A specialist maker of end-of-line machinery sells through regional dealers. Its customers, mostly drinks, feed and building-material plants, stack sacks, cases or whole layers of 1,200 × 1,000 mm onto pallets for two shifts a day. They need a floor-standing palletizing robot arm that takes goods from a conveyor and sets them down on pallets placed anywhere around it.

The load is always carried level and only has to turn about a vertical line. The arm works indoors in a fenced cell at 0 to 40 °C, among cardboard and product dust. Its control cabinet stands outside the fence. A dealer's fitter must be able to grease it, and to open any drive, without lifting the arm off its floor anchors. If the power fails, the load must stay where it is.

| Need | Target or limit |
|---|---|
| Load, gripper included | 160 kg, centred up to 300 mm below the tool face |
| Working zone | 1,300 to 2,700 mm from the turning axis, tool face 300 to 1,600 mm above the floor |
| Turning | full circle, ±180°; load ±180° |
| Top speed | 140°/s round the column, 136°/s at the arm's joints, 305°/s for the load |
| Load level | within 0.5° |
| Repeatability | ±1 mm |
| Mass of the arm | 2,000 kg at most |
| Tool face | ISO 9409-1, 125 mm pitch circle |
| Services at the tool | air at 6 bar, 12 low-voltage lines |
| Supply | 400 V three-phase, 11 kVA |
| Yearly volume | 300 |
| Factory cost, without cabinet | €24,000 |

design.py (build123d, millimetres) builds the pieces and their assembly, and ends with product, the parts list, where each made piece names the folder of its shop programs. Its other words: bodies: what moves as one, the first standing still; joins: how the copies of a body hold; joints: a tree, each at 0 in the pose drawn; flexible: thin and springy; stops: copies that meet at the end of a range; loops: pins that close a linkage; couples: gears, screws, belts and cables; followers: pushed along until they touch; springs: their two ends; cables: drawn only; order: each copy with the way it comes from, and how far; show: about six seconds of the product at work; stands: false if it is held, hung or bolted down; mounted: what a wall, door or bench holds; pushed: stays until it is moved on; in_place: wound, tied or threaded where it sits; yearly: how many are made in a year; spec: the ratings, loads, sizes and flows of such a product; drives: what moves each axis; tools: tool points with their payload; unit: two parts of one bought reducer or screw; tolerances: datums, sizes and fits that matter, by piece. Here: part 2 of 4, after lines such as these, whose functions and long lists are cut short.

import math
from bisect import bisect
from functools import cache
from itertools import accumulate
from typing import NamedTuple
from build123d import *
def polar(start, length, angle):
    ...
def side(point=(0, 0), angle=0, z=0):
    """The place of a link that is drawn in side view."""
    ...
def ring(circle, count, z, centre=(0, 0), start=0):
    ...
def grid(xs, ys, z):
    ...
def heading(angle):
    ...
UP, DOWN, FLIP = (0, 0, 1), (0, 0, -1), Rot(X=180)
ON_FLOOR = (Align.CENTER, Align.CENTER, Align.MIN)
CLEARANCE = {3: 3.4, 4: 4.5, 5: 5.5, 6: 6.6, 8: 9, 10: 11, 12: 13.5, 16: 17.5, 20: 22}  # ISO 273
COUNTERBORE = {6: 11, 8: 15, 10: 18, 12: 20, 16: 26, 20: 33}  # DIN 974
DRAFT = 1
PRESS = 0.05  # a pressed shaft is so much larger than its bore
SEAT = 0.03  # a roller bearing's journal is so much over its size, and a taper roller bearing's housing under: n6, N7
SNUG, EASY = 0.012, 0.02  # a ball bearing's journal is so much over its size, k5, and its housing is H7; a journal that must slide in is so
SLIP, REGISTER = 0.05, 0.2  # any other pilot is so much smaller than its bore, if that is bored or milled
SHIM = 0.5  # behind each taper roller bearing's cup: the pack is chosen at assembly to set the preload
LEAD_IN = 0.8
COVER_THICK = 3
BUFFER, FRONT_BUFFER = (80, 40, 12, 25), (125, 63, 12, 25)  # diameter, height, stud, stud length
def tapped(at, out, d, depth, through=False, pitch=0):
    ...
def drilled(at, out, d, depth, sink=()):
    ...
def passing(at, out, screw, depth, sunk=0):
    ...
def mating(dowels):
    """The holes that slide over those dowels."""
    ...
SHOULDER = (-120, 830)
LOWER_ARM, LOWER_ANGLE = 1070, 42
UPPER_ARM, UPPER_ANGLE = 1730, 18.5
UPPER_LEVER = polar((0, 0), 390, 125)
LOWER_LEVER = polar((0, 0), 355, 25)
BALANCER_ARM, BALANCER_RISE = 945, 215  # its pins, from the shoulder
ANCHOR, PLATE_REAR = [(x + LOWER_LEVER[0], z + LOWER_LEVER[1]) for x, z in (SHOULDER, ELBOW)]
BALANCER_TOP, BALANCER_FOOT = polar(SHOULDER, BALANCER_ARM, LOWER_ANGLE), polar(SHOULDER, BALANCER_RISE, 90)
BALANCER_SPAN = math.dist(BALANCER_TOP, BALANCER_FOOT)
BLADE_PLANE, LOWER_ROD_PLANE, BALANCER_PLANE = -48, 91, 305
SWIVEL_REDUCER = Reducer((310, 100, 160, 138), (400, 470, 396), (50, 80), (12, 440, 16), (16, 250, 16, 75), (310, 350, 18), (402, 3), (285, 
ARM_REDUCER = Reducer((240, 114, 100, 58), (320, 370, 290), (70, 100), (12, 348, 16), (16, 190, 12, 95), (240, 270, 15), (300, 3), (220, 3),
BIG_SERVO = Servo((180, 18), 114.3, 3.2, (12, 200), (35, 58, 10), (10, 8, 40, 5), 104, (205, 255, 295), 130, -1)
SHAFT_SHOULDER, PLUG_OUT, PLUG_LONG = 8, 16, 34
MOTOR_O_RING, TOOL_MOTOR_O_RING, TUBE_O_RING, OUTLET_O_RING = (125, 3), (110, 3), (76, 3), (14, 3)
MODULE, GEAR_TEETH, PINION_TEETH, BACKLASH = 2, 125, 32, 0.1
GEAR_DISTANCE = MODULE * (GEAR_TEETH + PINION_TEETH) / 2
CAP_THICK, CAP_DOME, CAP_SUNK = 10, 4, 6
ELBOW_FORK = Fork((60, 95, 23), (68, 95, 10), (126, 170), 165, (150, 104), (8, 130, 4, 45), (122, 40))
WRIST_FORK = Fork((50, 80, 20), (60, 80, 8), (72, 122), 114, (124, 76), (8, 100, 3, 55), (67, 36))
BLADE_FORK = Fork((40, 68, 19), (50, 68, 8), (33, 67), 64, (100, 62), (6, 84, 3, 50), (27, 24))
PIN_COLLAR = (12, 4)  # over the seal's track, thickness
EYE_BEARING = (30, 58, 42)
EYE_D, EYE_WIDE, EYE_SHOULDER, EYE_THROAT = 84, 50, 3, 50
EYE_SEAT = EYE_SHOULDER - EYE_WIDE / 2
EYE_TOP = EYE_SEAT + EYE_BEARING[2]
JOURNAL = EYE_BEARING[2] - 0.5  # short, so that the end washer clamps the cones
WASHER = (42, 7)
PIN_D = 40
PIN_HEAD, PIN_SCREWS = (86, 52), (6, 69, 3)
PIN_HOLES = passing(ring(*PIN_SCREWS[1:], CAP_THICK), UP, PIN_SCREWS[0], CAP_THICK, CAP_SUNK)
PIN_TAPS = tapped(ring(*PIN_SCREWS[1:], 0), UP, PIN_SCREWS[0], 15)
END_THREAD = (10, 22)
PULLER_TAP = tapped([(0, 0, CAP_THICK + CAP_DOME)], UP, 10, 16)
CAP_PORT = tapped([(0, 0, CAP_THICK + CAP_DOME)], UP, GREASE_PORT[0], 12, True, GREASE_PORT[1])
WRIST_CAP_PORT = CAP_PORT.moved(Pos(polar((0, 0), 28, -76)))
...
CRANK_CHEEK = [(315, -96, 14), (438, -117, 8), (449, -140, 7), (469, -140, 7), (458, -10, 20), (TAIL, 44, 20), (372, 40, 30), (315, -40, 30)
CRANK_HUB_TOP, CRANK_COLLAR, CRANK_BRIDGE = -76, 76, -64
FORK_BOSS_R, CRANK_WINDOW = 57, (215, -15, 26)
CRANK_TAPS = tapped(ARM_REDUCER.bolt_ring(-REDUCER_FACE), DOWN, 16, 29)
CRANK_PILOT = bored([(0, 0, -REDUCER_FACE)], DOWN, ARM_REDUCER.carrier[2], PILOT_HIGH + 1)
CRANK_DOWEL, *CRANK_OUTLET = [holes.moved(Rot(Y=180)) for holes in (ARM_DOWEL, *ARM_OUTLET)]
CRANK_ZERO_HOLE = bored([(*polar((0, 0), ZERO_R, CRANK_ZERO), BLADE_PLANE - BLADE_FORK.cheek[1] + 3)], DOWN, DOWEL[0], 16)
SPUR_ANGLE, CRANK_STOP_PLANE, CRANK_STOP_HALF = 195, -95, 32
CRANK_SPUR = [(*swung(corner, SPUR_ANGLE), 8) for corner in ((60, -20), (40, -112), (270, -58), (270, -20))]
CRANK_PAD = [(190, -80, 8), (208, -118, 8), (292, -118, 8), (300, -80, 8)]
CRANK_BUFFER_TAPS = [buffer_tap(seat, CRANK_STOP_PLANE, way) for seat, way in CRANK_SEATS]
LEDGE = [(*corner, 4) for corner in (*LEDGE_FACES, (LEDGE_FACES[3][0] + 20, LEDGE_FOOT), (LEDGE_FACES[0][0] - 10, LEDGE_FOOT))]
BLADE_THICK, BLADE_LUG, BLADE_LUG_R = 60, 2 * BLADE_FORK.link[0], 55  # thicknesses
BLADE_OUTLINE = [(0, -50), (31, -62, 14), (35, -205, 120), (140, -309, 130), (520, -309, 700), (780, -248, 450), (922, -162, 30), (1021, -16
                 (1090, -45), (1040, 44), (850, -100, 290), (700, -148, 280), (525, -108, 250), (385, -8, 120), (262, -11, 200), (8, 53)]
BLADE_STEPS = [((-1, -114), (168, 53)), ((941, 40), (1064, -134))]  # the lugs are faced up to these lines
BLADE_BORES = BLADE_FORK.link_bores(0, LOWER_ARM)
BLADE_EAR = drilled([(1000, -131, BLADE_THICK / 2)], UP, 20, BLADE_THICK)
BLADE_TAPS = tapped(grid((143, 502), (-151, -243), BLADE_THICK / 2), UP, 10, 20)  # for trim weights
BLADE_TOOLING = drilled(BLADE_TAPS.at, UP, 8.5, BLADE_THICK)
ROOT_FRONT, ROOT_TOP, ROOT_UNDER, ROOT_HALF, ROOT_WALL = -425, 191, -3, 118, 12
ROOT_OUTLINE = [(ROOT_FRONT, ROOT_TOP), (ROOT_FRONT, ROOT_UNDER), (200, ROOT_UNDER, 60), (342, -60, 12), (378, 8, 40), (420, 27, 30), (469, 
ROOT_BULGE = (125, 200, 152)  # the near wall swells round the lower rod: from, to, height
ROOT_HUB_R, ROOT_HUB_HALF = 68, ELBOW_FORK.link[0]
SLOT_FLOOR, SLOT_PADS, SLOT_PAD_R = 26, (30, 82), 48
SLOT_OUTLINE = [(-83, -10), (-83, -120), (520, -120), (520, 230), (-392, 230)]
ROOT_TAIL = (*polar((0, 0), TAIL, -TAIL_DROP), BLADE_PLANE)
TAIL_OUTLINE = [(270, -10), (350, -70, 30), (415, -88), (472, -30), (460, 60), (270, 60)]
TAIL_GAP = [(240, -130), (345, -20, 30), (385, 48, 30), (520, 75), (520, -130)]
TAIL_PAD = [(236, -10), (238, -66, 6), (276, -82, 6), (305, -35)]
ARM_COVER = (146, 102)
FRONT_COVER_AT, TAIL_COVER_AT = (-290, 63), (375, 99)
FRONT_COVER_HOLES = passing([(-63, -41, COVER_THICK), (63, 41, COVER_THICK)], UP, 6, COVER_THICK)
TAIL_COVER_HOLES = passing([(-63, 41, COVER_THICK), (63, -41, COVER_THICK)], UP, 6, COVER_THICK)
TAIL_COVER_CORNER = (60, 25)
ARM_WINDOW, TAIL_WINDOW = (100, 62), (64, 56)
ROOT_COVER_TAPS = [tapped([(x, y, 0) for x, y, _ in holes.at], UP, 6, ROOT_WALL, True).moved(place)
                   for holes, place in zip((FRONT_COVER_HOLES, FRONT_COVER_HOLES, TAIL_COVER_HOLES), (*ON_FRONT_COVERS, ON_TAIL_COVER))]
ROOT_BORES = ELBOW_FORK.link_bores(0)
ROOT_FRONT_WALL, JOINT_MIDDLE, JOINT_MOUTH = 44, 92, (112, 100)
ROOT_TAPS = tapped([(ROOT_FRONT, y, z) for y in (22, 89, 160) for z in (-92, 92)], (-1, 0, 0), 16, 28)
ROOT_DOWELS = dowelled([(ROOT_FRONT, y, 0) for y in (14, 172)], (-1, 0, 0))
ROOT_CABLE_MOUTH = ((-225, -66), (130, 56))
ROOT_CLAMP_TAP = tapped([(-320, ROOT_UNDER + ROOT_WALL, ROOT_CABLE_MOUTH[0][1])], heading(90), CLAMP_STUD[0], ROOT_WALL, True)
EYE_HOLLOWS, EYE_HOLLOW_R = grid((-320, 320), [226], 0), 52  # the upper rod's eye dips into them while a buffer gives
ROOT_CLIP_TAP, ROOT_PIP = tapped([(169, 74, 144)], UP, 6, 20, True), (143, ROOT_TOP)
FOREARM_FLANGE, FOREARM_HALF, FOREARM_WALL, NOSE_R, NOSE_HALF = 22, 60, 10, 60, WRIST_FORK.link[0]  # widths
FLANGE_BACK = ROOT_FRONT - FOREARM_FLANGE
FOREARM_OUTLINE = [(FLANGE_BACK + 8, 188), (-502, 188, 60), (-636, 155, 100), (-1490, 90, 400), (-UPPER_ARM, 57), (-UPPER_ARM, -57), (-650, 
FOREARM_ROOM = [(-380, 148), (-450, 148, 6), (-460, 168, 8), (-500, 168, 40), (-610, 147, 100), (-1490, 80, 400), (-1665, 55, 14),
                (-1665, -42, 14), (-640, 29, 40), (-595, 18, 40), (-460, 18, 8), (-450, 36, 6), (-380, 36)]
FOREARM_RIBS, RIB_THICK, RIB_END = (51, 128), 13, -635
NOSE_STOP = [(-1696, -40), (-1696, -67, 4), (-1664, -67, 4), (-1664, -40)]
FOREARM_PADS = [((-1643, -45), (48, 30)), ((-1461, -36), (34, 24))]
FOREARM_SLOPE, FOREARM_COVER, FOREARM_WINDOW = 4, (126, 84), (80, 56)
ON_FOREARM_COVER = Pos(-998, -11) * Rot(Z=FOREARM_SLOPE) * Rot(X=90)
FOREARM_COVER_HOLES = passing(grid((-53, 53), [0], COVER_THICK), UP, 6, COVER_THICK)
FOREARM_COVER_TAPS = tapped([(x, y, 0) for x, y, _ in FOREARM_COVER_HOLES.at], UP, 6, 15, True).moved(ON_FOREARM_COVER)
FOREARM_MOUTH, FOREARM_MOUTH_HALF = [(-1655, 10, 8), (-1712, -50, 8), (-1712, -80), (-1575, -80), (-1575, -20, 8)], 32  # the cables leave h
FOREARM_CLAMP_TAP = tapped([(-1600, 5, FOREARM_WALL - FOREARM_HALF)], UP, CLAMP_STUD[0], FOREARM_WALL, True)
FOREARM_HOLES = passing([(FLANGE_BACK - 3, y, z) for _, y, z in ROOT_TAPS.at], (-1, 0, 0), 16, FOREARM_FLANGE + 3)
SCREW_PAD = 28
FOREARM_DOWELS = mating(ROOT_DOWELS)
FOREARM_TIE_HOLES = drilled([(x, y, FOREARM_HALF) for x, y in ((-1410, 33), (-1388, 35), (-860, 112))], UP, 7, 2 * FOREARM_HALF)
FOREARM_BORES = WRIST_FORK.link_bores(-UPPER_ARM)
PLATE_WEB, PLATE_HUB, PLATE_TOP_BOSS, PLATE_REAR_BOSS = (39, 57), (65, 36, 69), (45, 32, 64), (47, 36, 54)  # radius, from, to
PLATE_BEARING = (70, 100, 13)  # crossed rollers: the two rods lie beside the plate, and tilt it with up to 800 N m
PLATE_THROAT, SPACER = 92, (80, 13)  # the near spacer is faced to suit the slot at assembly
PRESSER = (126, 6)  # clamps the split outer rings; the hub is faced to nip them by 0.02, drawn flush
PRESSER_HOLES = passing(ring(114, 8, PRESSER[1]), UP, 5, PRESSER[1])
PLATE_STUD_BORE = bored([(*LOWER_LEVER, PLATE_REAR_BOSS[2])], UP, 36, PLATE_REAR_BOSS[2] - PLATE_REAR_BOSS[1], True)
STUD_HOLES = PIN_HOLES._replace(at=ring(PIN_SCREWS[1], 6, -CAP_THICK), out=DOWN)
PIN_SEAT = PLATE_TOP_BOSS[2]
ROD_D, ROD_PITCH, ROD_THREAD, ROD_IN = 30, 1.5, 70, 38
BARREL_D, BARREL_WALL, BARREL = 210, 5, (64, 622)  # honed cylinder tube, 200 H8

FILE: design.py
BARREL_BORE = BARREL_D - 2 * BARREL_WALL
BARREL_CAP = (220, 46)
BALANCER_LUG = [(-BARREL_CAP[1], -48), (36, -44, 8), (54, -18, 8), (54, 18, 8), (36, 44, 8), (-BARREL_CAP[1], 48)]
BARREL_FLANGE_D, BARREL_FLANGE, BARREL_COVER, SPRING_SEAT = 256, (618, 636), 654, 630
BARREL_TAPS = tapped(ring(236, 8, BARREL_FLANGE[1], start=22.5), UP, 10, BARREL_FLANGE[1] - BARREL_FLANGE[0], True)
BARREL_COVER_HOLES = passing([(x, y, BARREL_COVER) for x, y, _ in BARREL_TAPS.at], UP, 10, BARREL_COVER - BARREL_FLANGE[1])
BARREL_VENT = drilled([(*polar((0, 0), BARREL_D / 2, 12), 102)], heading(12), 6, BARREL_WALL)
COVER_VENT = drilled([(0, 42, BARREL_COVER)], UP, 6, BARREL_COVER - SPRING_SEAT)
GUIDE_TOP, GUIDE_D, GUIDE_SHANK, BUSH = 534, 58, 50, (ROD_D, 38, 30)
PISTON_THICK, PISTON_RING, PULL_THREAD = 24, (196.5, 15, 1.5), (24, 2)  # the band: groove, width, thickness; it runs with 0.5 of play
PULL_EYE, PULL_ROD, PULL_STUBS = (72, 42), 530, (52, 30)
PULL_ROD_D = BUSH[0] - 0.14  # ground so under its chrome: the press fits of bushes and guide tube close the bores it runs in
PULL_EYE_TAP = tapped([(PULL_EYE[0], 0, 0)], (1, 0, 0), PULL_THREAD[0], PULL_EYE[0] - EYE_BEARING[1] / 2 + 3, True, PULL_THREAD[1])
PISTON_AT = BALANCER_SPAN - PULL_EYE[0] - PULL_ROD
SPRING_FITTED, SPRING_STEP = SPRING_SEAT - PISTON_AT, 5
# Long, soft and well preloaded: together 5.4 kN upright and 12.1 kN at full reach; the stroke moves the shear stress by 370 MPa, to 670 at most.
# Wire, outside, active coils, free and fitted length; right-hand and left-hand, both shot-peened.
OUTER_SPRING, INNER_SPRING = (18, 190, 11, 680, SPRING_FITTED), (14, 146, 14, 670, SPRING_FITTED - 2 * SPRING_STEP)
OUTER_SPIGOT, INNER_SPIGOT = [outside - 2 * wire - 2 for wire, outside, *_ in (OUTER_SPRING, INNER_SPRING)]  # two steps on piston and cover centre the springs
COVER_RECESS = 100


# ---- Ways of drawing that the pieces share
def outline(corners):
    """A sketch through corners (x, y), or (x, y, radius) where they are round."""
    with BuildSketch() as sketch:
        Polygon(*[corner[:2] for corner in corners], align=None)
        for x, y, *radius in corners:
            if radius:
                fillet(sketch.vertices().sort_by_distance((x, y, 0))[0], radius[0])
    return sketch.sketch


def disc(centre, radius):
    with BuildSketch() as sketch:
        with Locations(centre[:2]):
            Circle(radius)
    return sketch.sketch


def oblong(centre, size, radius):
    with BuildSketch() as sketch:
        with Locations(centre):
            RectangleRounded(*size, radius)
    return sketch.sketch


def prism(sketch, low, high, edge=0):
    with BuildPart() as part:
        extrude(Pos(Z=low) * sketch, high - low)
        if edge:
            levels = part.edges().group_by(Axis.Z)
            fillet(levels[0] + levels[-1], edge)
    return part.part


def slab(sketch, low, high, edge=0, parting=0):
    """A cast body on an outline, with draft both ways from its parting and round outer edges."""
    parting = min(max(parting, low), high)
    face = (Pos(Z=parting) * sketch).face()
    with BuildPart() as part:
        if high > parting:
            extrude(face, high - parting, taper=DRAFT)
        if low < parting:
            add(Solid.extrude_taper(face, (0, 0, parting - low), DRAFT).mirror(Plane.XY.offset(parting)))
        if edge:
            levels = part.edges().group_by(Axis.Z)
            fillet([e for z, level in ((low, levels[0]), (high, levels[-1])) if z != parting for e in level], edge)
    return part.part


def rim_of(faces):
    """The edges round a patch of faces."""
    edges = [e for face in faces for e in face.edges()]
    return [e for e in edges if edges.count(e) == 1]


def turned(profile):
    """A round body about z from corners (radius, z)."""
    with BuildPart() as part:
        revolve(Plane.XZ * outline(profile), Axis.Z)
    return part.part


def tube(bore, outside, low, high):
    return [(bore / 2, low), (outside / 2, low), (outside / 2, high), (bore / 2, high)]


def steps(*rows):
    """A turned profile from rows (diameter, from, to): up the outside, then down the bore, if there is one."""
    corners = [(d / 2, z) for d, *ends in rows for z in ends]
    return corners if rows[-1][2] < rows[-1][1] else [*corners, (0, rows[-1][2]), (0, rows[0][1])]


def broken(profile, edge=LEAD_IN):
    """The same profile with a chamfer on each square outer corner."""
    corners, points = [], [Vector(p) for p in profile]
    for before, here, after in zip(points[-1:] + points, points, points[1:] + points[:1]):
        come, go = here - before, after - here
        size = min(edge, come.length / 3, go.length / 3)
        square = here.X > 0 and come.normalized().cross(go.normalized()).Z > 0.99
        corners += [here - come.normalized() * size, here + go.normalized() * size] if square else [here]
    return [(p.X, p.Y) for p in corners]


def hole_shape(holes):
    r, end = holes.d / 2, -holes.depth - holes.through
    wall = [(r, 1), (r, end)]
    if holes.sink:
        wall[:1] = [(holes.sink[0] / 2, 1), (holes.sink[0] / 2, -holes.sink[1]), (r, -holes.sink[1])]
    if holes.kind == "fit":
        wall[:1] = [(r + LEAD_IN, 1), (r + LEAD_IN, 0), (r, -LEAD_IN)]
    if not holes.through and (holes.pitch or holes.d <= 24):
        core, further = r - (holes.pitch or 0.3 * (holes.kind == "fit")) / 2, 2 * holes.pitch or 0.5
        wall += [(core, end), (core, end - further)][core == r:]
        end -= further + core * math.tan(math.radians(31 if holes.kind == "drill" else 20)) * (holes.d <= 24)
    return turned([(0, 1), *wall, (0, end)])


def cut(*patterns):
    """Cuts hole patterns into the piece that is being built."""
    for holes in patterns:
        shape = hole_shape(holes)
        add([place * shape for place in holes.places()], mode=Mode.SUBTRACT)


def groove(o_ring, z):
    """The groove of an O-ring in a face that looks up: ISO 3601-2."""
    bore, cord = o_ring
    return tube(bore - cord / 3, bore + 7 * cord / 3, z - 0.77 * cord, z)


def toothed(count):
    """The outline of a spur gear with 20 degree involute teeth; a tooth lies on +x."""
    pitch = MODULE * count / 2
    base, root, tip = pitch * math.cos(math.radians(20)), pitch - 1.25 * MODULE, pitch + MODULE

    def half(r):
        roll, mesh = math.acos(min(base / r, 1)), math.radians(20)
        return math.degrees((math.pi * MODULE / 2 - BACKLASH) / (2 * pitch) + math.tan(mesh) - mesh - math.tan(roll) + roll)

    edges = []
    for k in range(count):
        rise, fall, following = [[polar((0, 0), r, 360 * tooth / count + way * half(r)) for r in (root, pitch, tip)] for tooth, way in ((k, -1), (k, 1), (k + 1, -1))]
        edges += [Edge.make_three_point_arc(*rise), Edge.make_line(rise[2], fall[2]), Edge.make_three_point_arc(*fall[::-1]), Edge.make_line(fall[0], following[0])]
    return Face(Wire(edges))


def arm_section(x, y0, y1, z0, z1):
    """A full, round-cornered section across x; both halves lean in from the parting by the draft."""
    y, half, edges = (y0 + y1) / 2, (y1 - y0) / 2, []
    for high in (z1, z0):
        lean = math.tan(math.radians(1.5 * DRAFT)) * abs(high)
        turns = [k * math.pi / 400 for k in range(401)]
        rise = [abs(math.sin(t)) ** (2 / ARM_FULLNESS) if 0 < k < 400 else 0 for k, t in enumerate(turns)]
        fine = [Vector(x, y + (half - lean * r) * math.copysign(abs(math.cos(t)) ** (2 / ARM_FULLNESS), math.cos(t)), high * r) for t, r in zip(turns, rise)]
        run = [0, *accumulate((b - a).length for a, b in zip(fine, fine[1:]))]
        spots = [(bisect(run, s := run[-1] * k / 12) - 1, s) for k in range(1, 12)]
        points = [fine[0], *(fine[i] + (fine[i + 1] - fine[i]) * ((s - run[i]) / (run[i + 1] - run[i])) for i, s in spots), fine[-1]]
        ways = [Vector(0, -lean, way * high).normalized() * (run[-1] / 12) for way in (1, -1)]
        edges.append(Edge.make_spline(points, ways, parameters=list(range(13)), scale=False))
    return Wire(edges)


@cache
def arm_body(wall=0, half=math.inf):
    return Solid.make_loft([arm_section(x, y0 + wall, y1 - wall, max(z0 + wall, -half), min(z1 - wall, half)) for x, y0, y1, z0, z1 in ARM_ROWS])


# ---- Base. A casting's skin takes the stock that its machined faces have in the pattern.
def base_skin(stock=0):
    lean = (DRUM_HIGH - FOOT_THICK) * math.tan(math.radians(DRAFT))
    with BuildSketch() as foot:
        RectangleRounded(2 * FOOT_HALF, 2 * FOOT_HALF, 40)
        Rectangle(2 * FOOT_FLAT[0], 2 * FOOT_FLAT[1])
        Rectangle(2 * FOOT_FLAT[1], 2 * FOOT_FLAT[0] / 1.2)
        fillet([v for v in foot.vertices() if min(abs(v.X), abs(v.Y)) <= FOOT_FLAT[0]], 14)
    with BuildPart() as skin:
        add(turned([(0, FOOT_THICK), (DRUM_R, FOOT_THICK), (DRUM_R - lean, DRUM_HIGH, 3), (0, DRUM_HIGH)]))
        add(slab(outline([(200, -BOX_HALF), (BOX_END + 20, -BOX_HALF), (BOX_END + 20, BOX_HALF), (200, BOX_HALF)]), FOOT_THICK, BOX_TOP, 6))
        fillet([e for e in skin.edges(Select.NEW) if e.center().Z > FOOT_THICK + 1], 12)
        split(bisect_by=Plane.YZ.offset(BOX_END), keep=Keep.BOTTOM)
        add(Rot(Z=DRUM_STRIP[0]) * slab(oblong((DRUM_R - 6, 0), (2 * DRUM_STRIP[2] + 12, DRUM_STRIP[1] + 5), 7), FOOT_THICK, DRUM_HIGH - 4))
        add(slab(foot.sketch, -stock, FOOT_THICK, parting=FOOT_THICK))
        add(prism(outline(HOOD_FOOT), BOX_TOP - 1, STOP_PAD + stock))
    return skin.part


def base_room(stock=0):
    inner, seat = DRUM_R - DRUM_WALL, BASE_SEAT + stock
    with BuildPart() as room:
        add(turned([(0, seat), (BASE_SEAT_R, seat), (BASE_SEAT_R + 6, BASE_FLOOR, 8), (inner, BASE_FLOOR, 10), (inner + 4, DRUM_HIGH + 1), (0, DRUM_HIGH + 1)]))
        rib = outline([(150, 0), (DRUM_R, 0), (DRUM_R, 150), (250, BASE_SEAT - 6), (150, BASE_SEAT - 6)])
        ribs = [(SWIVEL_REDUCER.passage[1], 20), *[(angle, 9) for angle in (45, *range(135, 360, 45))]]
        add([Rot(Z=angle) * (Plane.XZ * prism(rib, -half, half)) for angle, half in ribs], mode=Mode.SUBTRACT)
        add(prism(oblong((200, 0), (2 * (CHANNEL_MOUTH[0] - 200) + 10, CHANNEL_WIDE + 36), 4), 0, CHANNEL_HIGH + 18), mode=Mode.SUBTRACT)  # the channel's roof
        add(ON_BOX * prism(oblong((0, -6), (2 * (BOX_HALF - BOX_WALL - 2), 168), 12), -250, -18, 8))
        add(ON_BOX * prism(oblong((0, 0), BOX_MOUTH, 14), -30, 1))
        add(prism(oblong(CHANNEL_MIDDLE, (CHANNEL_LONG, CHANNEL_WIDE), 30), -stock - 1, CHANNEL_HIGH))
        add(turned([(0, 20), (TUBE_BORE / 2 + 10, 20), (TUBE_BORE / 2 + 10, CHANNEL_HIGH + 2), (TUBE_BORE / 2, TUBE_FOOT - 5), (TUBE_BORE / 2, seat + 1), (0, seat + 1)]))
    return room.part


def make_base():
    with BuildPart() as base:
        add(base_skin())
        add(base_room(), mode=Mode.SUBTRACT)
        cut(BASE_PILOT, BASE_TUBE_SEAT, BASE_TAPS, BASE_DOWEL, BASE_TUBE_TAPS, *BASE_OUTLET)
        cut(BASE_ANCHORS, BASE_LOCATORS, BASE_PANEL_TAPS, BASE_HOOD_TAPS, BASE_HOOD_DOWELS, BASE_PIN_SEAT, BASE_CHANNEL_TAPS, EARTH_TAP)
        add(prism(disc(BASE_MARK, ZERO_MARK[0] / 2), BASE_MARK[2], DRUM_HIGH), mode=Mode.SUBTRACT)
        with BuildSketch():
            with Locations(*grid(CHANNEL_EARS, [0], 0)):
                SlotOverall(*EAR_SLOT, rotation=90)
        extrude(amount=CHANNEL_SEAT, mode=Mode.SUBTRACT)
        add([turned(groove(SWIVEL_REDUCER.face_ring, BASE_SEAT)), turned(groove(TUBE_O_RING, TUBE_FOOT))], mode=Mode.SUBTRACT)
    return base.part


def make_channel_cover():
    with BuildSketch() as sketch:
        add(oblong(CHANNEL_MIDDLE, (CHANNEL_LONG - 4, CHANNEL_WIDE - 4), 28))
        with Locations(*grid(CHANNEL_EARS, [0], 0)):
            SlotOverall(EAR_SLOT[0] - 2, EAR_SLOT[1] - 2, rotation=90)
    return cover(sketch.sketch, CHANNEL_COVER_HOLES)


def make_connector_plate():
    with BuildPart() as plate:
        with BuildSketch():
            RectangleRounded(*PANEL, 8)
            with Locations(*SOCKETS):
                RectangleRounded(*SOCKET_CUTOUT, 3, mode=Mode.SUBTRACT)
        extrude(amount=PANEL_THICK)
        cut(PANEL_HOLES, PANEL_TAPS, PANEL_BOARD_TAPS, AIR_PORT, USER_PORT)
    return plate.part


def make_connector_gasket():
    # Drawn as cut; the plate's screws squeeze it by 0.3
    with BuildPart() as gasket:
        with BuildSketch():
            RectangleRounded(*PANEL, 8)
            RectangleRounded(*BOX_MOUTH, 14, mode=Mode.SUBTRACT)
        extrude(amount=GASKET_THICK)
        cut(PANEL_HOLES)
    return gasket.part


def make_battery_board():
    with BuildPart() as board:
        Box(*BOARD, align=ON_FLOOR)
        cut(BOARD_HOLES, BOARD_PEGS)
    return board.part


def hood_skin(stock=0):
    x, y, radius, high = HOOD_POST
    with BuildPart() as skin:
        add(slab(outline(HOOD_FOOT), -stock, HOOD_WALL, parting=-stock))
        add(slab(outline(HOOD_PLAN), 1, HOOD_HIGH, 2))
        add([slab(disc((x, j * y), radius), 1, high, 4) for j in (-1, 1)])
        add(prism(outline(HOOD_ROOM), -stock, HOOD_HIGH - HOOD_WALL), mode=Mode.SUBTRACT)
        add(slab(disc((DOG_PIVOT, 0), HOOD_BOSS[0]), HOOD_BOSS[1] - stock, HOOD_HIGH - 1, parting=HOOD_HIGH))
    return skin.part


def make_stop_hood():
    with BuildPart() as hood:
        add(hood_skin())
        cut(HOOD_HOLES, HOOD_DOWELS, HOOD_PIN_HOLE, *HOOD_BUFFER_TAPS)
    return hood.part


def dog_outline():
    tip, half = -DOG_LONG - DOG_FINGER[0] / 2, DOG_WIDE / 2
    return outline([(tip, -half, 7), (half, -half, 18), (half, half, 18), (tip, half, 7)])


def dog_finger():
    return oblong((-DOG_LONG, 0), DOG_FINGER, 7)


def make_stop_dog():
    with BuildPart() as dog:
        extrude(dog_outline(), DOG_BODY[1])
        with Locations((-DOG_BODY[0], 0, DOG_THICK)):
            Box(DOG_LONG, DOG_WIDE, DOG_BODY[1], align=(Align.MAX, Align.CENTER, Align.MIN), mode=Mode.SUBTRACT)
        extrude(dog_finger(), DOG_HIGH)
        with Locations((-DOG_LONG - DOG_FINGER[0] / 2, 0)):
            Box(2 * DOG_RELIEF[0], DOG_WIDE, DOG_RELIEF[1], align=ON_FLOOR, mode=Mode.SUBTRACT)
        cut(DOG_HOLE)
    return dog.part


TUBE_LONG = TUBE_TOP - TUBE_FOOT
CABLE_TUBE = broken(steps((TUBE_SPIGOT[0] - SLIP, -TUBE_SPIGOT[1], 0), (TUBE_FLANGE[0], 0, TUBE_FLANGE[1]), (TUBE_D, TUBE_FLANGE[1], TUBE_LONG), (TUBE_BORE, TUBE_LONG, -TUBE_SPIGOT[1])), 1.5)


def make_cable_tube():
    with BuildPart() as part:
        add(turned(CABLE_TUBE))
        cut(TUBE_HOLES)
    return part.part


# ---- Swivel drive
def gear_case_skin(stock=0):
    (under, floor), (boss, boss_end), (inner, outer) = CASE_FLOOR, CASE_BOSS, CASE_WALL_R
    foot, low, high, seat = CASE_SEAT - stock, CASE_RIM[0] - stock, CASE_RIM[1] + stock, MOTOR_SEAT + stock
    rim, room = CASE_RIM_R - REGISTER + stock, CASE_SPIGOT.d / 2 - 3
    with BuildPart() as skin:
        add(turned([(0, boss_end - stock), (boss, boss_end - stock), (boss + 0.5, under, 3), (room - 1.5, under, 5), (room, foot), (CASE_RING_R, foot), (CASE_RING_R + 1.5, under, 8),
                    (outer - 2, under, 24), (outer, low), (rim, low), (rim - stock / 4, high), (inner, high), (inner - 2, floor, 8), (boss, floor, 2), (boss - 0.5, seat), (0, seat)]))
        add(slab(oblong((GEAR_DISTANCE, 0), (BIG_SERVO.flange[0] + 2,) * 2, 22), floor - 1, seat))
        add(slab(oblong((GEAR_DISTANCE + 68, 0), (50, BIG_SERVO.flange[0]), 20), under - 12, under + 1, 5, parting=under + 1))
        add([slab(disc(tap, CASE_TAP_BOSS[0]), under - CASE_TAP_BOSS[1], under + 1, 2, parting=under + 1) for tap in CASE_MOTOR_TAPS.at if tap[0] < GEAR_DISTANCE])
        add(slab(disc(CASE_PORT.at[0], 14), floor - 1, seat))
    return skin.part


def make_gear_case():
    with BuildPart() as case:
        add(gear_case_skin())
        cut(CASE_SPIGOT, CASE_BEARING, CASE_SEAL, CASE_MOTOR_PILOT, CASE_RIM_TAPS, CASE_DOWEL, CASE_HOLES, CASE_MOTOR_TAPS, CASE_PORT, CASE_CLAMP_TAP, CASE_DRAINS)
        add(ON_SWIVEL_MOTOR * turned(groove(MOTOR_O_RING, 0)), mode=Mode.SUBTRACT)
    return case.part


GEAR_COLLAR = CASE_BOSS[1] - GEAR_LEVEL
GEAR_TOP = GEAR_COLLAR + GEAR_BEARING[2]
GEAR_BLANK = broken(steps((GEAR_PILOT - SLIP, -4, 0), (MODULE * (GEAR_TEETH + 2), 0, GEAR_WIDE), (GEAR_BEARING[0] + 6, GEAR_WIDE, GEAR_COLLAR), (GEAR_BEARING[0] + SNUG, GEAR_COLLAR, GEAR_TOP), (GEAR_BORE, GEAR_TOP, -4)), 0.5)
PINION_LONG = MOTOR_SEAT - SHAFT_SHOULDER - PINION_FOOT
PINION_BLANK = broken(steps((MODULE * (PINION_TEETH + 2), 0, PINION_WIDE), (PINION_HUB, PINION_WIDE, PINION_LONG), (BIG_SERVO.shaft[0], PINION_LONG, 0)), 0.5)

def tooth_gaps(count, wide):
    with BuildPart() as gaps:
        Cylinder(MODULE * (count + 4) / 2, wide, align=ON_FLOOR)
        extrude(toothed(count), wide, dir=UP, mode=Mode.SUBTRACT)
    return gaps.part


def keyway_reach(servo):
    """From the axis to the floor of a hub's keyway: DIN 6885."""
    return servo.shaft[0] / 2 + servo.key[1] - servo.key[3] + 0.3


def make_centre_gear():
    with BuildPart() as gear:
        add(turned(GEAR_BLANK))
        add(tooth_gaps(GEAR_TEETH, GEAR_WIDE), mode=Mode.SUBTRACT)
        cut(GEAR_HOLES)
    return gear.part


def make_pinion():
    with BuildPart() as pinion:
        add(turned(PINION_BLANK))
        add(tooth_gaps(PINION_TEETH, PINION_WIDE), mode=Mode.SUBTRACT)
        Box(keyway_reach(BIG_SERVO), BIG_SERVO.key[0], PINION_LONG, align=(Align.MIN, Align.CENTER, Align.MIN), mode=Mode.SUBTRACT)
    return pinion.part


COUNTERSINK = 22.4  # ISO 10642 M10
END_WASHER = broken([(CLEARANCE[10] / 2, 0), (WASHER[0] / 2, 0), (WASHER[0] / 2, WASHER[1]), (COUNTERSINK / 2, WASHER[1]), (CLEARANCE[10] / 2, WASHER[1] - (COUNTERSINK - CLEARANCE[10]) / 2)])


def make_end_washer():
    return turned(END_WASHER)


# ---- Turning head
def wall_lean(inset, top):
    """The head as seen from the front, less inset on both sides."""
    half = [(HEAD_HALF - inset, SKIRT[0]), (HEAD_HALF - inset, HEAD_KNEE[0], 40), (CHEEK[1] - inset, HEAD_KNEE[1], 40), (CHEEK[1] - inset, top)]
    return Plane.YZ * prism(outline([*half, *[(-y, *rest) for y, *rest in half[::-1]]]), -SKIRT_R - 20, SKIRT_R)


@cache
def head_tower():
    with BuildSketch() as cheek:
        add(outline(CHEEK_OUTLINE))
        add(disc(SHOULDER, CHEEK_R))
        fillet([v for v in cheek.vertices() if abs(math.dist((v.X, v.Y), SHOULDER) - CHEEK_R) < 0.01 and abs(v.Y - SHOULDER[1]) > 0.01], 20)
        offset(amount=4, kind=Kind.INTERSECTION)  # what the draft takes back at the outer faces
    with BuildPart() as tower:
        add(side() * slab(cheek.sketch, -HEAD_HALF - 10, HEAD_HALF + 10))
        add(wall_lean(0, 1200), mode=Mode.INTERSECT)
        sides = [face for face in tower.faces() if abs(face.normal_at().Y) > 0.9]
        fillet([e for e in rim_of(sides) if e.center().Z > SKIRT[1]], HEAD_EDGE)
    return tower.part


def deck_plan(front, inset=0):
    with BuildSketch() as plan:
        Circle(SKIRT_R - inset)
        with Locations((front, 0)):
            Rectangle(2 * SKIRT_R, 2 * (HEAD_HALF - inset), align=(Align.MIN, Align.CENTER), mode=Mode.INTERSECT)
        fillet([v for v in plan.vertices() if v.X > HEAD_REAR and abs(v.Y) > 1], DECK_CORNER - inset)
    return plan.sketch


def head_cove():
    """The blend in which the walls rise from the skirt."""
    with BuildPart() as cove:
        extrude(Pos(Z=SKIRT[0]) * deck_plan(HEAD_FRONT + 0.2, 0.2), DECK - SKIRT[0] - COVE)
        fillet(cove.edges().filter_by(Axis.Z).group_by(Axis.X)[0], HEAD_EDGE)
        add(prism(disc((0, 0), SKIRT_R + 2 * COVE), SKIRT[0] - 1, SKIRT[1] - 0.2))
        fillet(cove.edges(Select.NEW), COVE)
        add(prism(disc((0, 0), SKIRT_R - 6), SKIRT[1] - 2, SKIRT[1] + COVE + 1), mode=Mode.INTERSECT)
    return cove.part


def head_skin(stock=0):
    radius, under, seat = EYE_BOSS
    with BuildPart() as skin:
        extrude(Pos(Z=SKIRT[0]) * deck_plan(0), DECK - SKIRT[0])
        fillet([e for e in skin.edges().group_by(Axis.Z)[-1] if e.center().X > 1], 8)
        add(turned([(0, SKIRT[0]), (SKIRT_R, SKIRT[0]), (SKIRT_R, SKIRT[1], 5), (0, SKIRT[1])]))
        add(head_tower())
        add(head_cove())
        add(ON_SIDE_COVER * prism(oblong((0, 0), (SIDE_COVER[0] + 4, SIDE_COVER[1] + 4), 6), -SIDE_PAD - 10, stock))
        add([place * turned([(0, -10), (WALL_BOSS[0] + 2, -10), (WALL_BOSS[0] - 1, 0, 2), (0, 0)]) for taps in WALL_TAPS for place in taps.places()])
        for x, y, _ in EYE_TAPS.at:
            add(prism(oblong((x, y - math.copysign(radius, y)), (2 * radius, 4 * radius), radius - 1), under, seat - 3, 4))
            add(prism(disc((x, y), radius - 6), seat - 4, seat + stock))
        add(side() * prism(outline(BRACKET_OUTLINE), CHEEK[0] - 5, ANCHOR_SEAT - 4))
        add(side(ANCHOR) * prism(oblong(*ANCHOR_PAD, 6), CHEEK[0], ANCHOR_SEAT + stock))
        add(side() * slab(disc(BALANCER_FOOT, LUG_R + 0.5), CHEEK[0] - 5, STUD_SEAT + stock))
    return skin.part


def head_room(stock=0):
    inner, front = HEAD_HALF - HEAD_WALL, HEAD_FRONT + HEAD_WALL
    with BuildSketch() as legs:
        add(outline([(front, SKIRT[1]), (HEAD_REAR - HEAD_WALL, SKIRT[1]), (HEAD_REAR - HEAD_WALL, 700, 10), (front, 700)]))
        add(disc(SHOULDER, CHEEK_R - 8), mode=Mode.SUBTRACT)
    with BuildSketch() as well:
        Circle(CASE_WALL_R[0])
        Rectangle(2 * SKIRT_R, 2 * inner, mode=Mode.INTERSECT)
    gap = [(-SKIRT_R - 1, FRONT_WALL_TOP), (front, FRONT_WALL_TOP, 8), (front, DECK - 40), (DECK_MOUTH, DECK - 40), (DECK_MOUTH, 1100), (-SKIRT_R - 1, 1100)]
    with BuildPart() as room:
        add(side() * prism(legs.sketch, -HEAD_HALF, HEAD_HALF))
        add(wall_lean(HEAD_WALL, 800), mode=Mode.INTERSECT)
        add(prism(deck_plan(0, HEAD_WALL), SKIRT[1], DECK - HEAD_WALL))
        add(side() * prism(outline(gap), -CHEEK[0], CHEEK[0]))
        add(prism(well.sketch, SKIRT[0], SKIRT[1]))
        add(turned(steps((HEAD_PILOT.d - 2 * stock, SKIRT[0] - 1, CASE_RIM[1] - stock))))
        add([place * prism(disc((0, 0), CABLE_HOLE_R), -HEAD_WALL - 1, 1) for place in ON_GROMMETS])
        add([ON_SIDE_COVER * prism(oblong((x, 0), SIDE_WINDOW, 12), -40, stock + 1) for x in (-61, 61)])
        seat = ARM_REDUCER.flange[0] + stock
        add([place * turned(steps((ARM_REDUCER.case[0] - 2 * stock, 0, seat), (CHEEK_RECESS - 2 * stock, seat, HEAD_HALF - REDUCER_FACE))) for place in ON_CHEEKS])
    return room.part


def head_casting(stock=0):
    x, y, top = FRONT_BUFFER_TAP.at[0]
    with BuildPart() as head:
        add(head_skin(stock))
        add(head_room(stock), mode=Mode.SUBTRACT)
        add(Pos(x, y) * turned([(0, top - 64), (20, top - 64), (FRONT_BUFFER[0] / 2 + 2, top - 22, 6), (FRONT_BUFFER[0] / 2 + 2, top), (0, top)]))
        add(side() * prism(outline(LEDGE), HEAD_WALL / 2 - HEAD_HALF + 4, CRANK_STOP_PLANE + BUFFER[0] / 2))
        add(side() * prism(outline(BRACKET_OUTLINE + BRACKET_ROOT), BRACKET_BACK, CHEEK[0] + 5, 4))
        with BuildSketch(Plane.XY.offset(SKIRT[0])):  # the stop dog's finger runs in this groove until the lug meets it
            Circle(STOP_GROOVE[1])
            Rectangle(SKIRT_R + 1, LIP_GAP, align=(Align.MAX, Align.CENTER))
            Circle(STOP_GROOVE[0], mode=Mode.SUBTRACT)
            Rectangle(SKIRT_R + 1, STOP_LUG, align=(Align.MAX, Align.CENTER), mode=Mode.SUBTRACT)
        extrude(amount=20, mode=Mode.SUBTRACT)
    return head.part


def make_turning_head():
    with BuildPart() as head:
        add(head_casting())
        cut(HEAD_PILOT, HEAD_RIM_HOLES, mating(CASE_DOWEL), *CHEEK_BORES, *CHEEK_TAPS, *CHEEK_ZEROS, *WALL_TAPS, EYE_TAPS, HEAD_STUD_BORE, HEAD_STUD_LOCK)
        cut(HEAD_COVER_TAPS, HEAD_CLIP_TAPS, BRACKET_HOLES, BRACKET_DOWELS, FRONT_BUFFER_TAP)
        add(prism(disc(HEAD_MARK, ZERO_MARK[0] / 2), SKIRT[0], HEAD_MARK[2]), mode=Mode.SUBTRACT)
    return head.part


def cover(sketch, holes):
    with BuildPart() as part:
        extrude(sketch, COVER_THICK)
        cut(holes)
    return part.part


def make_side_cover():
    return cover(oblong((0, 0), SIDE_COVER, 4), SIDE_COVER_HOLES)


def motor_plate_skin(stock=0):
    rim, room, top = ARM_REDUCER.case[1] / 2, MOTOR_PLATE_SPIGOT.d / 2 - 3, MOTOR_PLATE_HIGH + stock
    return turned([(0, MOTOR_PLATE_ROOM), (room - 0.6, MOTOR_PLATE_ROOM, 3), (room, -stock), (rim - 0.4, -stock), (rim, MOTOR_PLATE_ROOM), (rim - 0.2, MOTOR_PLATE_RIM + stock),
                   (MOTOR_PLATE_R, MOTOR_PLATE_RIM + stock), (MOTOR_PLATE_R - 0.5, top), (0, top)])


def make_motor_plate():
    with BuildPart() as plate:
        add(motor_plate_skin())
        cut(MOTOR_PLATE_SPIGOT, MOTOR_PLATE_PILOT, MOTOR_PLATE_HOLES, MOTOR_PLATE_TAPS, MOTOR_PLATE_PORT)
        add(turned(groove(MOTOR_O_RING, MOTOR_PLATE_HIGH)), mode=Mode.SUBTRACT)
    return plate.part


def anchor_skin(stock=0):
    (inner, outer), parting = ANCHOR_FACES, ANCHOR_SEAT + 10
    with BuildPart() as skin:
        add(slab(disc((0, 0), ANCHOR_BOSS_R), inner - stock, outer + stock, parting=parting))
        add(slab(outline(ANCHOR_POST), inner - stock, outer - 14, parting=parting))
        add(slab(outline(ANCHOR_FOOT), ANCHOR_SEAT + 2, outer - 9, 4, parting))
        add(slab(oblong(*ANCHOR_PAD, 6), ANCHOR_SEAT - stock, parting, parting=parting))
        add([slab(oblong((x, y), size, 9), floor, outer, 5, parting=outer) for x, y, floor, *size in ANCHOR_POCKETS], mode=Mode.SUBTRACT)
        extrude(Plane.YZ * oblong(*ANCHOR_WINDOW, 12), ANCHOR_BOSS_R, both=True, mode=Mode.SUBTRACT)
        extrude(Plane.YZ * outline(ANCHOR_RELIEF), 2 * ANCHOR_BOSS_R, both=True, mode=Mode.SUBTRACT)
    return skin.part


def make_rod_anchor():
    with BuildPart() as anchor:
        add(anchor_skin())
        cut(ANCHOR_BORE, PIN_TAPS.moved(Pos(Z=ANCHOR_FACES[1])), ANCHOR_TAPS, ANCHOR_DOWELS, ANCHOR_STOP_TAPS, ANCHOR_STOP_DOWEL)
    return anchor.part


STOP_HOUSING = broken(steps((20, -8, 0), (STOP_D + 5, 0, 10), (STOP_D, 10, STOP_LONG)), 1.5)
STOP_BUFFER_TAP = tapped([(0, 0, STOP_LONG)], UP, BUFFER[2], BUFFER[3] + 3)


def make_stop_housing():
    with BuildPart() as housing:
        add(turned(STOP_HOUSING))
        with Locations(*[(i * (STOP_FLAT + 10), 0, STOP_FLAT_FROM) for i in (-1, 1)]):
            Box(20, STOP_D, STOP_LONG, align=ON_FLOOR, mode=Mode.SUBTRACT)
        cut(STOP_HOLES, mating(STOP_DOWEL), STOP_BUFFER_TAP)
    return housing.part


# ---- Lower arm, crank and blade
def lower_arm_skin(stock=0):
    outside = ELBOW_FORK.cheek[1] + stock
    with BuildPart() as skin:
        add(arm_body())
        add(slab(disc((0, 0), HUB_R), HUB_FAR, REDUCER_FACE + stock))
        add(slab(disc((0, 0), HUB_BOSS_R), HUB_BOSS_FACE - stock, 0))
        add(slab(disc(ARM_ELBOW, ELBOW_BOSS_R), -outside, outside))
        add(slab(disc((BALANCER_ARM, 0), STUD_BOSS_R + 2), 100, STUD_SEAT + stock))
        add([slab(outline(corners), low, high, 3) for corners, low, high in ARM_ANVILS])
    return skin.part


def lower_arm_room():
    """The hollow, the gap of the fork and the openings by which the core is carried."""
    radius, low, high = HUB_ROOM
    with BuildPart() as room:
        add(arm_body(ARM_WALL, ARM_ROOM_HALF))
        add(Pos(-ARM_WALL, -2 * ARM_WALL / 3) * prism(outline(CROTCH), -200, 200), mode=Mode.SUBTRACT)
        add(prism(disc((0, 0), radius + 5), high - 4, REDUCER_FACE), mode=Mode.SUBTRACT)
        add(slab(disc((0, 0), radius), low, high, 2))
        add(slab(outline(CROTCH), -ELBOW_FORK.cheek[0], ELBOW_FORK.cheek[0], 10))
        add(slab(oblong((CROTCH_X - 15, 33), (60, 48), 8), 46, 112, 6))
        add(slab(outline(HUB_SLOT), -10, 60, 4))
        shut, opened = ELBOW_BUFFER_TAPS
        add(shut.places()[0] * turned(steps((BUFFER[0] + 4, -shut.depth, 0))), mode=Mode.SUBTRACT)
        for taps, reach, cheek in ((opened, BUFFER[0] / 2 + 2, -ELBOW_FORK.cheek[0] - 2), (ARM_CLAMP_TAPS[1], 18, ELBOW_FORK.cheek[0] + 2)):  # two shelves in the crotch
            (x, y, z), back = taps.at[0], taps.at[0][1] - taps.out[1] * taps.depth
            shelf = outline([(CROTCH_X - 5, min(y, back)), (x + reach, min(y, back), 2), (x + reach, max(y, back), 2), (CROTCH_X - 5, max(y, back))])
            add(prism(shelf, *sorted((cheek, z - math.copysign(reach, z)))), mode=Mode.SUBTRACT)
        add(slab(disc((0, 0), HUB_CORE / 2), HUB_FAR - 40, REDUCER_FACE + 40))
        add([slab(disc(vent, VENT_D / 2 + 2), -180, 180) for vent in ARM_VENTS])
    return room.part


def hub_grooves():
    return [turned(groove(ARM_REDUCER.face_ring, REDUCER_FACE)), Pos(ARM_OUTLET[0].at[0]) * turned(groove(OUTLET_O_RING, 0))]


def make_lower_arm():
    with BuildPart() as arm:
        add(lower_arm_skin())
        add(lower_arm_room(), mode=Mode.SUBTRACT)
        cut(ARM_PILOT, ARM_BEARING_SEAT, ARM_TAPS, ARM_STUD_BORE, *ELBOW_FORK.bores(ARM_ELBOW), *ELBOW_FORK.taps(ARM_ELBOW))
        cut(ARM_DOWEL, *ARM_OUTLET, ARM_ZERO_HOLE, ARM_STUD_LOCK, *ELBOW_BUFFER_TAPS, *ARM_CLAMP_TAPS)
        add(hub_grooves(), mode=Mode.SUBTRACT)
    return arm.part


CRANK_PARTING = BLADE_PLANE - BLADE_FORK.cheek[0]
CRANK_SPIGOT = broken(steps((HUB_BEARING[0] + SEAT, HUB_BOSS_FACE - 2, HUB_BOSS_FACE + HUB_BEARING[2])))


def crank_skin(stock=0):
    far, near = BLADE_PLANE - BLADE_FORK.cheek[1], BLADE_PLANE + BLADE_FORK.cheek[1]
    with BuildPart() as skin:
        add(slab(outline(CRANK_OUTLINE), far + 3, CRANK_PARTING, 6, CRANK_PARTING))
        add(slab(outline(CRANK_CHEEK), CRANK_PARTING, near - 3, 5, CRANK_PARTING))
        add(slab(disc((0, 0), HUB_R), -REDUCER_FACE - stock, CRANK_HUB_TOP, parting=CRANK_PARTING))
        add(slab(disc((0, 0), CRANK_COLLAR / 2), CRANK_PARTING, HUB_BOSS_FACE + (HUB_BEARING[2] + stock if stock else 0), parting=CRANK_PARTING))
        add(slab(disc(CRANK_FORK, FORK_BOSS_R), far - stock, near + stock, parting=CRANK_PARTING))
        add([slab(outline(corners), CRANK_STOP_PLANE - CRANK_STOP_HALF, CRANK_STOP_PLANE + CRANK_STOP_HALF, 3, CRANK_PARTING) for corners in (CRANK_SPUR, CRANK_PAD)])
        add(slab(disc(CRANK_WINDOW, CRANK_WINDOW[2]), far, CRANK_PARTING + 1, parting=far), mode=Mode.SUBTRACT)
    return skin.part


def crank_room():
    return slab(outline([(280, CRANK_BRIDGE), (530, CRANK_BRIDGE), (530, 110), (280, 110)]), CRANK_PARTING, BLADE_PLANE + BLADE_FORK.cheek[0], parting=CRANK_PARTING)


def crank_hub_room():
    return turned([(0, -160), (HUB_CORE / 2 + 2, -160), (HUB_CORE / 2 + 3, -REDUCER_FACE), (HUB_CORE / 2, -96, 10), (20, -96, 6), (19, 0), (0, 0)])


def make_crank():
    with BuildPart() as crank:
        add(crank_skin())
        add(turned(CRANK_SPIGOT))
        add([crank_room(), crank_hub_room(), *[Rot(Y=180) * shape for shape in hub_grooves()]], mode=Mode.SUBTRACT)
        cut(CRANK_PILOT, CRANK_TAPS, CRANK_DOWEL, *CRANK_OUTLET, CRANK_ZERO_HOLE, *CRANK_BUFFER_TAPS, *BLADE_FORK.bores(CRANK_FORK), *BLADE_FORK.taps(CRANK_FORK))
    return crank.part


def blade_outline():
    with BuildSketch() as sketch:
        add(outline(BLADE_OUTLINE))
        with Locations((0, 0), (LOWER_ARM, 0)):
            Circle(BLADE_LUG_R)
    return sketch.sketch


def make_blade_link():
    with BuildPart() as blade:
        extrude(blade_outline(), BLADE_THICK / 2, both=True)
        for start, end in BLADE_STEPS:
            along = Vector(end) - Vector(start)
            with Locations(*[Plane((*start, j * BLADE_THICK / 2), along, UP) for j in (-1, 1)]):
                Box(along.length, 170, BLADE_THICK - BLADE_LUG, align=(Align.MIN, Align.MIN, Align.CENTER), mode=Mode.SUBTRACT)
        cut(*BLADE_BORES, BLADE_EAR, BLADE_TOOLING, BLADE_TAPS)
    return blade.part


# ---- Upper arm
@cache
def root_body():
    start, end, high = ROOT_BULGE
    plan = [(-500, -ROOT_HALF), (500, -ROOT_HALF), (500, high), (end, high, 60), (start, ROOT_HALF, 60), (-500, ROOT_HALF)]
    with BuildPart() as body:
        add(slab(outline(ROOT_OUTLINE), -160, 160))
        add(Plane.XZ * prism(outline(plan), -300, 300), mode=Mode.INTERSECT)
        sides = [face for face in body.faces() if abs(face.normal_at().Z) > 0.8]
        fillet([e for e in rim_of(sides) if e.center().X > ROOT_FRONT + 4], 8)
    return body.part


def root_skin(stock=0):
    far, near = BLADE_PLANE - BLADE_FORK.cheek[1], BLADE_PLANE + BLADE_FORK.cheek[1]
    with BuildPart() as skin:
        add(root_body())
        add(Plane.YZ * prism(oblong(((ROOT_TOP + ROOT_UNDER) / 2, 0), (ROOT_TOP - ROOT_UNDER + 4, 2 * ROOT_HALF + 2), 9), ROOT_FRONT - stock, ROOT_FRONT + 56))
        add(slab(disc((0, 0), ROOT_HUB_R), -ROOT_HUB_HALF - stock, ROOT_HUB_HALF + stock))
        add(slab(outline(TAIL_OUTLINE), far + 3, near - 3, 4))
        add(slab(disc(ROOT_TAIL, FORK_BOSS_R - 3), far - stock, near + stock))
        add(slab(outline(TAIL_PAD), far + 8, near - 8, 3))
        add(slab(disc(ROOT_CLIP_TAP.at[0], 9), ROOT_HALF, ROOT_CLIP_TAP.at[0][2]))
        add(slab(disc(ROOT_PIP, 8), -4, ROOT_HALF + 3, 2))
    return skin.part


def slot_reach(floor):
    """From a floor up to the inside of the near wall."""
    (start, end, high), inner = ROOT_BULGE, ROOT_HALF - ROOT_WALL + 2
    return Plane.XZ * prism(outline([(-500, floor), (540, floor), (540, high - ROOT_WALL), (end + 3, high - ROOT_WALL, 50), (start + 3, inner, 70), (-500, inner)]), -300, 300)


def root_room(stock=0):
    inner, front, low, top = ROOT_HALF - ROOT_WALL, ROOT_FRONT + ROOT_FRONT_WALL, ROOT_UNDER + ROOT_WALL, ROOT_TOP - ROOT_WALL
    with BuildPart() as slot:  # the elbow plate and the lower rod swing in it
        add(prism(outline(SLOT_OUTLINE), 0, 200))
        add(slot_reach(SLOT_FLOOR), mode=Mode.INTERSECT)
        add([prism(disc((0, 0), SLOT_PAD_R), *ends) for ends in ((0, SLOT_PADS[0] + stock), (SLOT_PADS[1] - stock, ROOT_HALF))], mode=Mode.SUBTRACT)
    with BuildPart() as room:
        add(prism(outline([(front, low, 10), (-62, low, 8), (-45, 62, 40), (45, 62, 40), (62, low, 8), (335, low, 10), (372, 62, 20), (450, 78, 10), (450, 122, 14), (318, top, 50), (front, top, 10)]), -inner, SLOT_FLOOR - ROOT_WALL, 6))
        add(prism(outline([(front, low, 10), (-128, low, 8), (-347, top, 10), (front, top, 10)]), -20, inner, 6))
        add([prism(disc(centre, EYE_HOLLOW_R + ROOT_WALL), -EYE_WIDE / 2 - 6 - ROOT_WALL, inner + 1) for centre in EYE_HOLLOWS], mode=Mode.SUBTRACT)
        add([prism(disc(centre, EYE_HOLLOW_R), -EYE_WIDE / 2 - 6, SLOT_PADS[1], 3) for centre in EYE_HOLLOWS])
        add(slot.part)
        add(prism(outline(TAIL_GAP), BLADE_PLANE - BLADE_FORK.cheek[0], BLADE_PLANE + BLADE_FORK.cheek[0], 3))
        add(Plane.YZ * prism(oblong((JOINT_MIDDLE, 0), JOINT_MOUTH, 10), ROOT_FRONT - stock - 1, front + 10))
        add(prism(oblong(FRONT_COVER_AT, ARM_WINDOW, 14), -ROOT_HALF - 1, ROOT_HALF + 1))
        add(prism(oblong((TAIL_COVER_AT[0] - 10, TAIL_COVER_AT[1]), TAIL_WINDOW, 14), -10, ROOT_BULGE[2] + 1))
        add(prism(disc((170, 100), 40), -10, SLOT_FLOOR + 1))
        add(Plane.XZ * prism(oblong(*ROOT_CABLE_MOUTH, 16), -low - 8, 10))
    return room.part


def make_upper_arm_root():
    with BuildPart() as root:
        add(root_skin())
        add(root_room(), mode=Mode.SUBTRACT)
        cut(*ROOT_BORES, *BLADE_FORK.bores(ROOT_TAIL), *BLADE_FORK.taps(ROOT_TAIL), ROOT_TAPS, ROOT_DOWELS, *ROOT_COVER_TAPS, ROOT_CLIP_TAP, ROOT_CLAMP_TAP)
    return root.part


def make_root_cover():
    return cover(oblong((0, 0), ARM_COVER, 4), FRONT_COVER_HOLES)


def make_tail_cover():
    x, y = ARM_COVER[0] / 2, ARM_COVER[1] / 2
    return cover(outline([(-x, -y, 4), (x, -y, 4), (x, y - TAIL_COVER_CORNER[1], 4), (x - TAIL_COVER_CORNER[0], y, 4), (-x, y, 4)]), TAIL_COVER_HOLES)

def forearm_skin(stock=0):
    rib = Plane.XZ * prism(outline([(RIB_END, FOREARM_HALF - 2), (RIB_END, 2 - FOREARM_HALF), (FLANGE_BACK + 4, 2 - ROOT_HALF), (FLANGE_BACK + 4, ROOT_HALF - 2)]), -RIB_THICK / 2, RIB_THICK / 2, 3)
    with BuildPart() as skin:
        add(slab(outline(FOREARM_OUTLINE), -FOREARM_HALF, FOREARM_HALF, 11))
        add(slab(disc((-UPPER_ARM, 0), NOSE_R), -NOSE_HALF - stock, NOSE_HALF + stock))
        add(slab(outline(NOSE_STOP), -45, 45, 2))
        add([slab(oblong(*pad, 5), -47, 47, 2) for pad in FOREARM_PADS])
        add(Plane.YZ * prism(oblong(((ROOT_TOP + ROOT_UNDER) / 2, 0), (ROOT_TOP - ROOT_UNDER, 2 * ROOT_HALF), 8), FLANGE_BACK, ROOT_FRONT + stock))
        add([Pos(Y=y) * rib for y in FOREARM_RIBS])
        add([Plane.YZ * prism(oblong((y, z), (SCREW_PAD, SCREW_PAD), 6), x - stock, FLANGE_BACK + 1) for x, y, z in FOREARM_HOLES.at])
        add(ON_FOREARM_COVER * prism(oblong((0, 0), FOREARM_COVER, 6), -10, 0))
    return skin.part


def forearm_room():
    with BuildPart() as room:
        add(slab(outline(FOREARM_ROOM), FOREARM_WALL - FOREARM_HALF, FOREARM_HALF - FOREARM_WALL, 6))
        add(ON_FOREARM_COVER * prism(oblong((0, 0), FOREARM_WINDOW, 14), -30, 25))
        extrude(outline(FOREARM_MOUTH), FOREARM_MOUTH_HALF, both=True)
    return room.part


def make_forearm():
    with BuildPart() as forearm:
        add(forearm_skin())
        add(forearm_room(), mode=Mode.SUBTRACT)
        cut(*FOREARM_BORES, FOREARM_CLAMP_TAP, FOREARM_HOLES, FOREARM_DOWELS, FOREARM_COVER_TAPS, FOREARM_TIE_HOLES)
    return forearm.part


def make_forearm_cover():
    return cover(oblong((0, 0), FOREARM_COVER, 6), FOREARM_COVER_HOLES)


# ---- Pins and caps
def pin_profile(fork):
    """It slides in freely until both press seats take hold together, each behind a short taper."""
    (half, land), (journal, track, near, middle, far) = fork.link, fork.pin_diameters()
    shoulder, end, collar = fork.back - fork.bearing[2], fork.back - 1, half + PIN_COLLAR[1]
    return broken(steps((journal, -end, -shoulder), (track, -shoulder, -collar), (track + PIN_COLLAR[0], -collar, -half), (far, -half, land - half - 2),
                        (middle, land - half, half - land - 3), (near, half - land - 1, half - 2), (track, half, shoulder), (journal, shoulder, end)), 1)


ELBOW_DUCT = drilled(ELBOW_FORK.draw_thread().at, UP, 14, 2 * ELBOW_FORK.back - 2)  # takes the far cap's grease to the near bearing


def pivot_pin(fork, *ducts):
    with BuildPart() as pin:
        add(turned(pin_profile(fork)))
        cut(*ducts, fork.draw_thread())
    return pin.part


def cap_profile(fork):
    nose, top = fork.back + SHIM - fork.cheek[1], CAP_THICK + CAP_DOME
    return broken(steps((fork.bearing[1] - 2 * SLIP, nose, 0), (fork.cap[0], 0, CAP_THICK), (fork.cap[1], CAP_THICK, top), (0, top, 2), (fork.shim()[0], 2, nose)))


def pivot_cap(fork, *ports):
    with BuildPart() as cap:
        add(turned(cap_profile(fork)))
        cut(fork.cap_holes(), *ports)
    return cap.part


def make_elbow_shaft():
    return pivot_pin(ELBOW_FORK, ELBOW_DUCT)


def make_wrist_shaft():
    return pivot_pin(WRIST_FORK)


def make_blade_pin():
    return pivot_pin(BLADE_FORK)


def make_elbow_cap():
    return pivot_cap(ELBOW_FORK)


def make_elbow_nipple_cap():
    return pivot_cap(ELBOW_FORK, CAP_PORT)


def make_wrist_cap():
    return pivot_cap(WRIST_FORK, WRIST_CAP_PORT)


def make_blade_cap():
    return pivot_cap(BLADE_FORK, CAP_PORT)


def flanged_profile(shank):
    return broken(steps((EYE_BEARING[0], -shank - JOURNAL, -shank), (PIN_D - SLIP, -shank, 0), (PIN_HEAD[0], 0, CAP_THICK), (PIN_HEAD[1], CAP_THICK, CAP_THICK + CAP_DOME)))


# The spacers' rims sit in the plate's throat and in the presser ring, which keeps them in line for the shaft. One is faced to fill the slot at assembly; drawn alike
ELBOW_SPACER = broken(steps((SPACER[0], 0, 2), (PLATE_THROAT - 0.6, 2, SPACER[1]), (PLATE_BEARING[0] + 0.3, SPACER[1], 0)))
PRESSER_RING = broken(tube(PLATE_THROAT, PRESSER[0], 0, PRESSER[1]), 0.5)
ROD_PIN = flanged_profile(PIN_SEAT - EYE_TOP)
ANCHOR_PIN = flanged_profile(ANCHOR_FACES[1] - LOWER_ROD_PLANE - EYE_TOP)
PLATE_COLLAR, BALANCER_COLLAR = LOWER_ROD_PLANE + EYE_SEAT - PLATE_REAR_BOSS[2], BALANCER_PLANE + EYE_SEAT - STUD_SEAT
PLATE_STUD = broken(steps((EYE_BEARING[0], -PLATE_COLLAR - JOURNAL, -PLATE_COLLAR), (WASHER[0], -PLATE_COLLAR, -CAP_THICK), (PIN_HEAD[0], -CAP_THICK, 0), (PLATE_STUD_BORE.d - EASY, 0, PLATE_STUD_BORE.depth - 1)))
BALANCER_STUD = broken(steps((EYE_BEARING[0], -BALANCER_COLLAR - JOURNAL, -BALANCER_COLLAR), (WASHER[0], -BALANCER_COLLAR, 8 - BALANCER_COLLAR), (50, 8 - BALANCER_COLLAR, 0), (PIN_D + PRESS, 0, STUD_SHANK)))
STUD_GROOVE_SPAN = (STUD_GROOVE[2] - STUD_GROOVE[1] / 2, STUD_GROOVE[2] + STUD_GROOVE[1] / 2)
SLEEVE_LONG = PIN_SEAT + EYE_SEAT
HORN_SLEEVE = broken(steps((PIN_D - SLIP, 0, SLEEVE_LONG), (COUNTERBORE[10], SLEEVE_LONG, SLEEVE_LONG - 11), (CLEARANCE[10], SLEEVE_LONG - 11, 0)))


def end_thread(profile):
    return tapped([(0, 0, min(z for _, z in profile))], DOWN, *END_THREAD)


def eye_pin(profile, *holes):
    with BuildPart() as pin:
        add(turned(profile))
        cut(end_thread(profile), *holes)
    return pin.part


def make_rod_pin():
    return eye_pin(ROD_PIN, PIN_HOLES, PULLER_TAP)


def make_anchor_pin():
    return eye_pin(ANCHOR_PIN, PIN_HOLES)


def make_plate_stud():
    return eye_pin(PLATE_STUD, STUD_HOLES)


def make_balancer_stud():
    with BuildPart() as part:
        add(eye_pin(BALANCER_STUD))
        add(turned(tube(STUD_GROOVE[0], 2 * PIN_D, *STUD_GROOVE_SPAN)), mode=Mode.SUBTRACT)
    return part.part


def make_horn_sleeve():
    return turned(HORN_SLEEVE)


def make_elbow_spacer():
    return turned(ELBOW_SPACER)


def make_presser_ring():
    with BuildPart() as part:
        add(turned(PRESSER_RING))
        cut(PRESSER_HOLES)
    return part.part


# ---- Levelling linkage
PLATE_PARTING = sum(PLATE_WEB) / 2
PLATE_BOSSES = list(zip(((0, 0), UPPER_LEVER, LOWER_LEVER), (PLATE_HUB, PLATE_TOP_BOSS, PLATE_REAR_BOSS)))
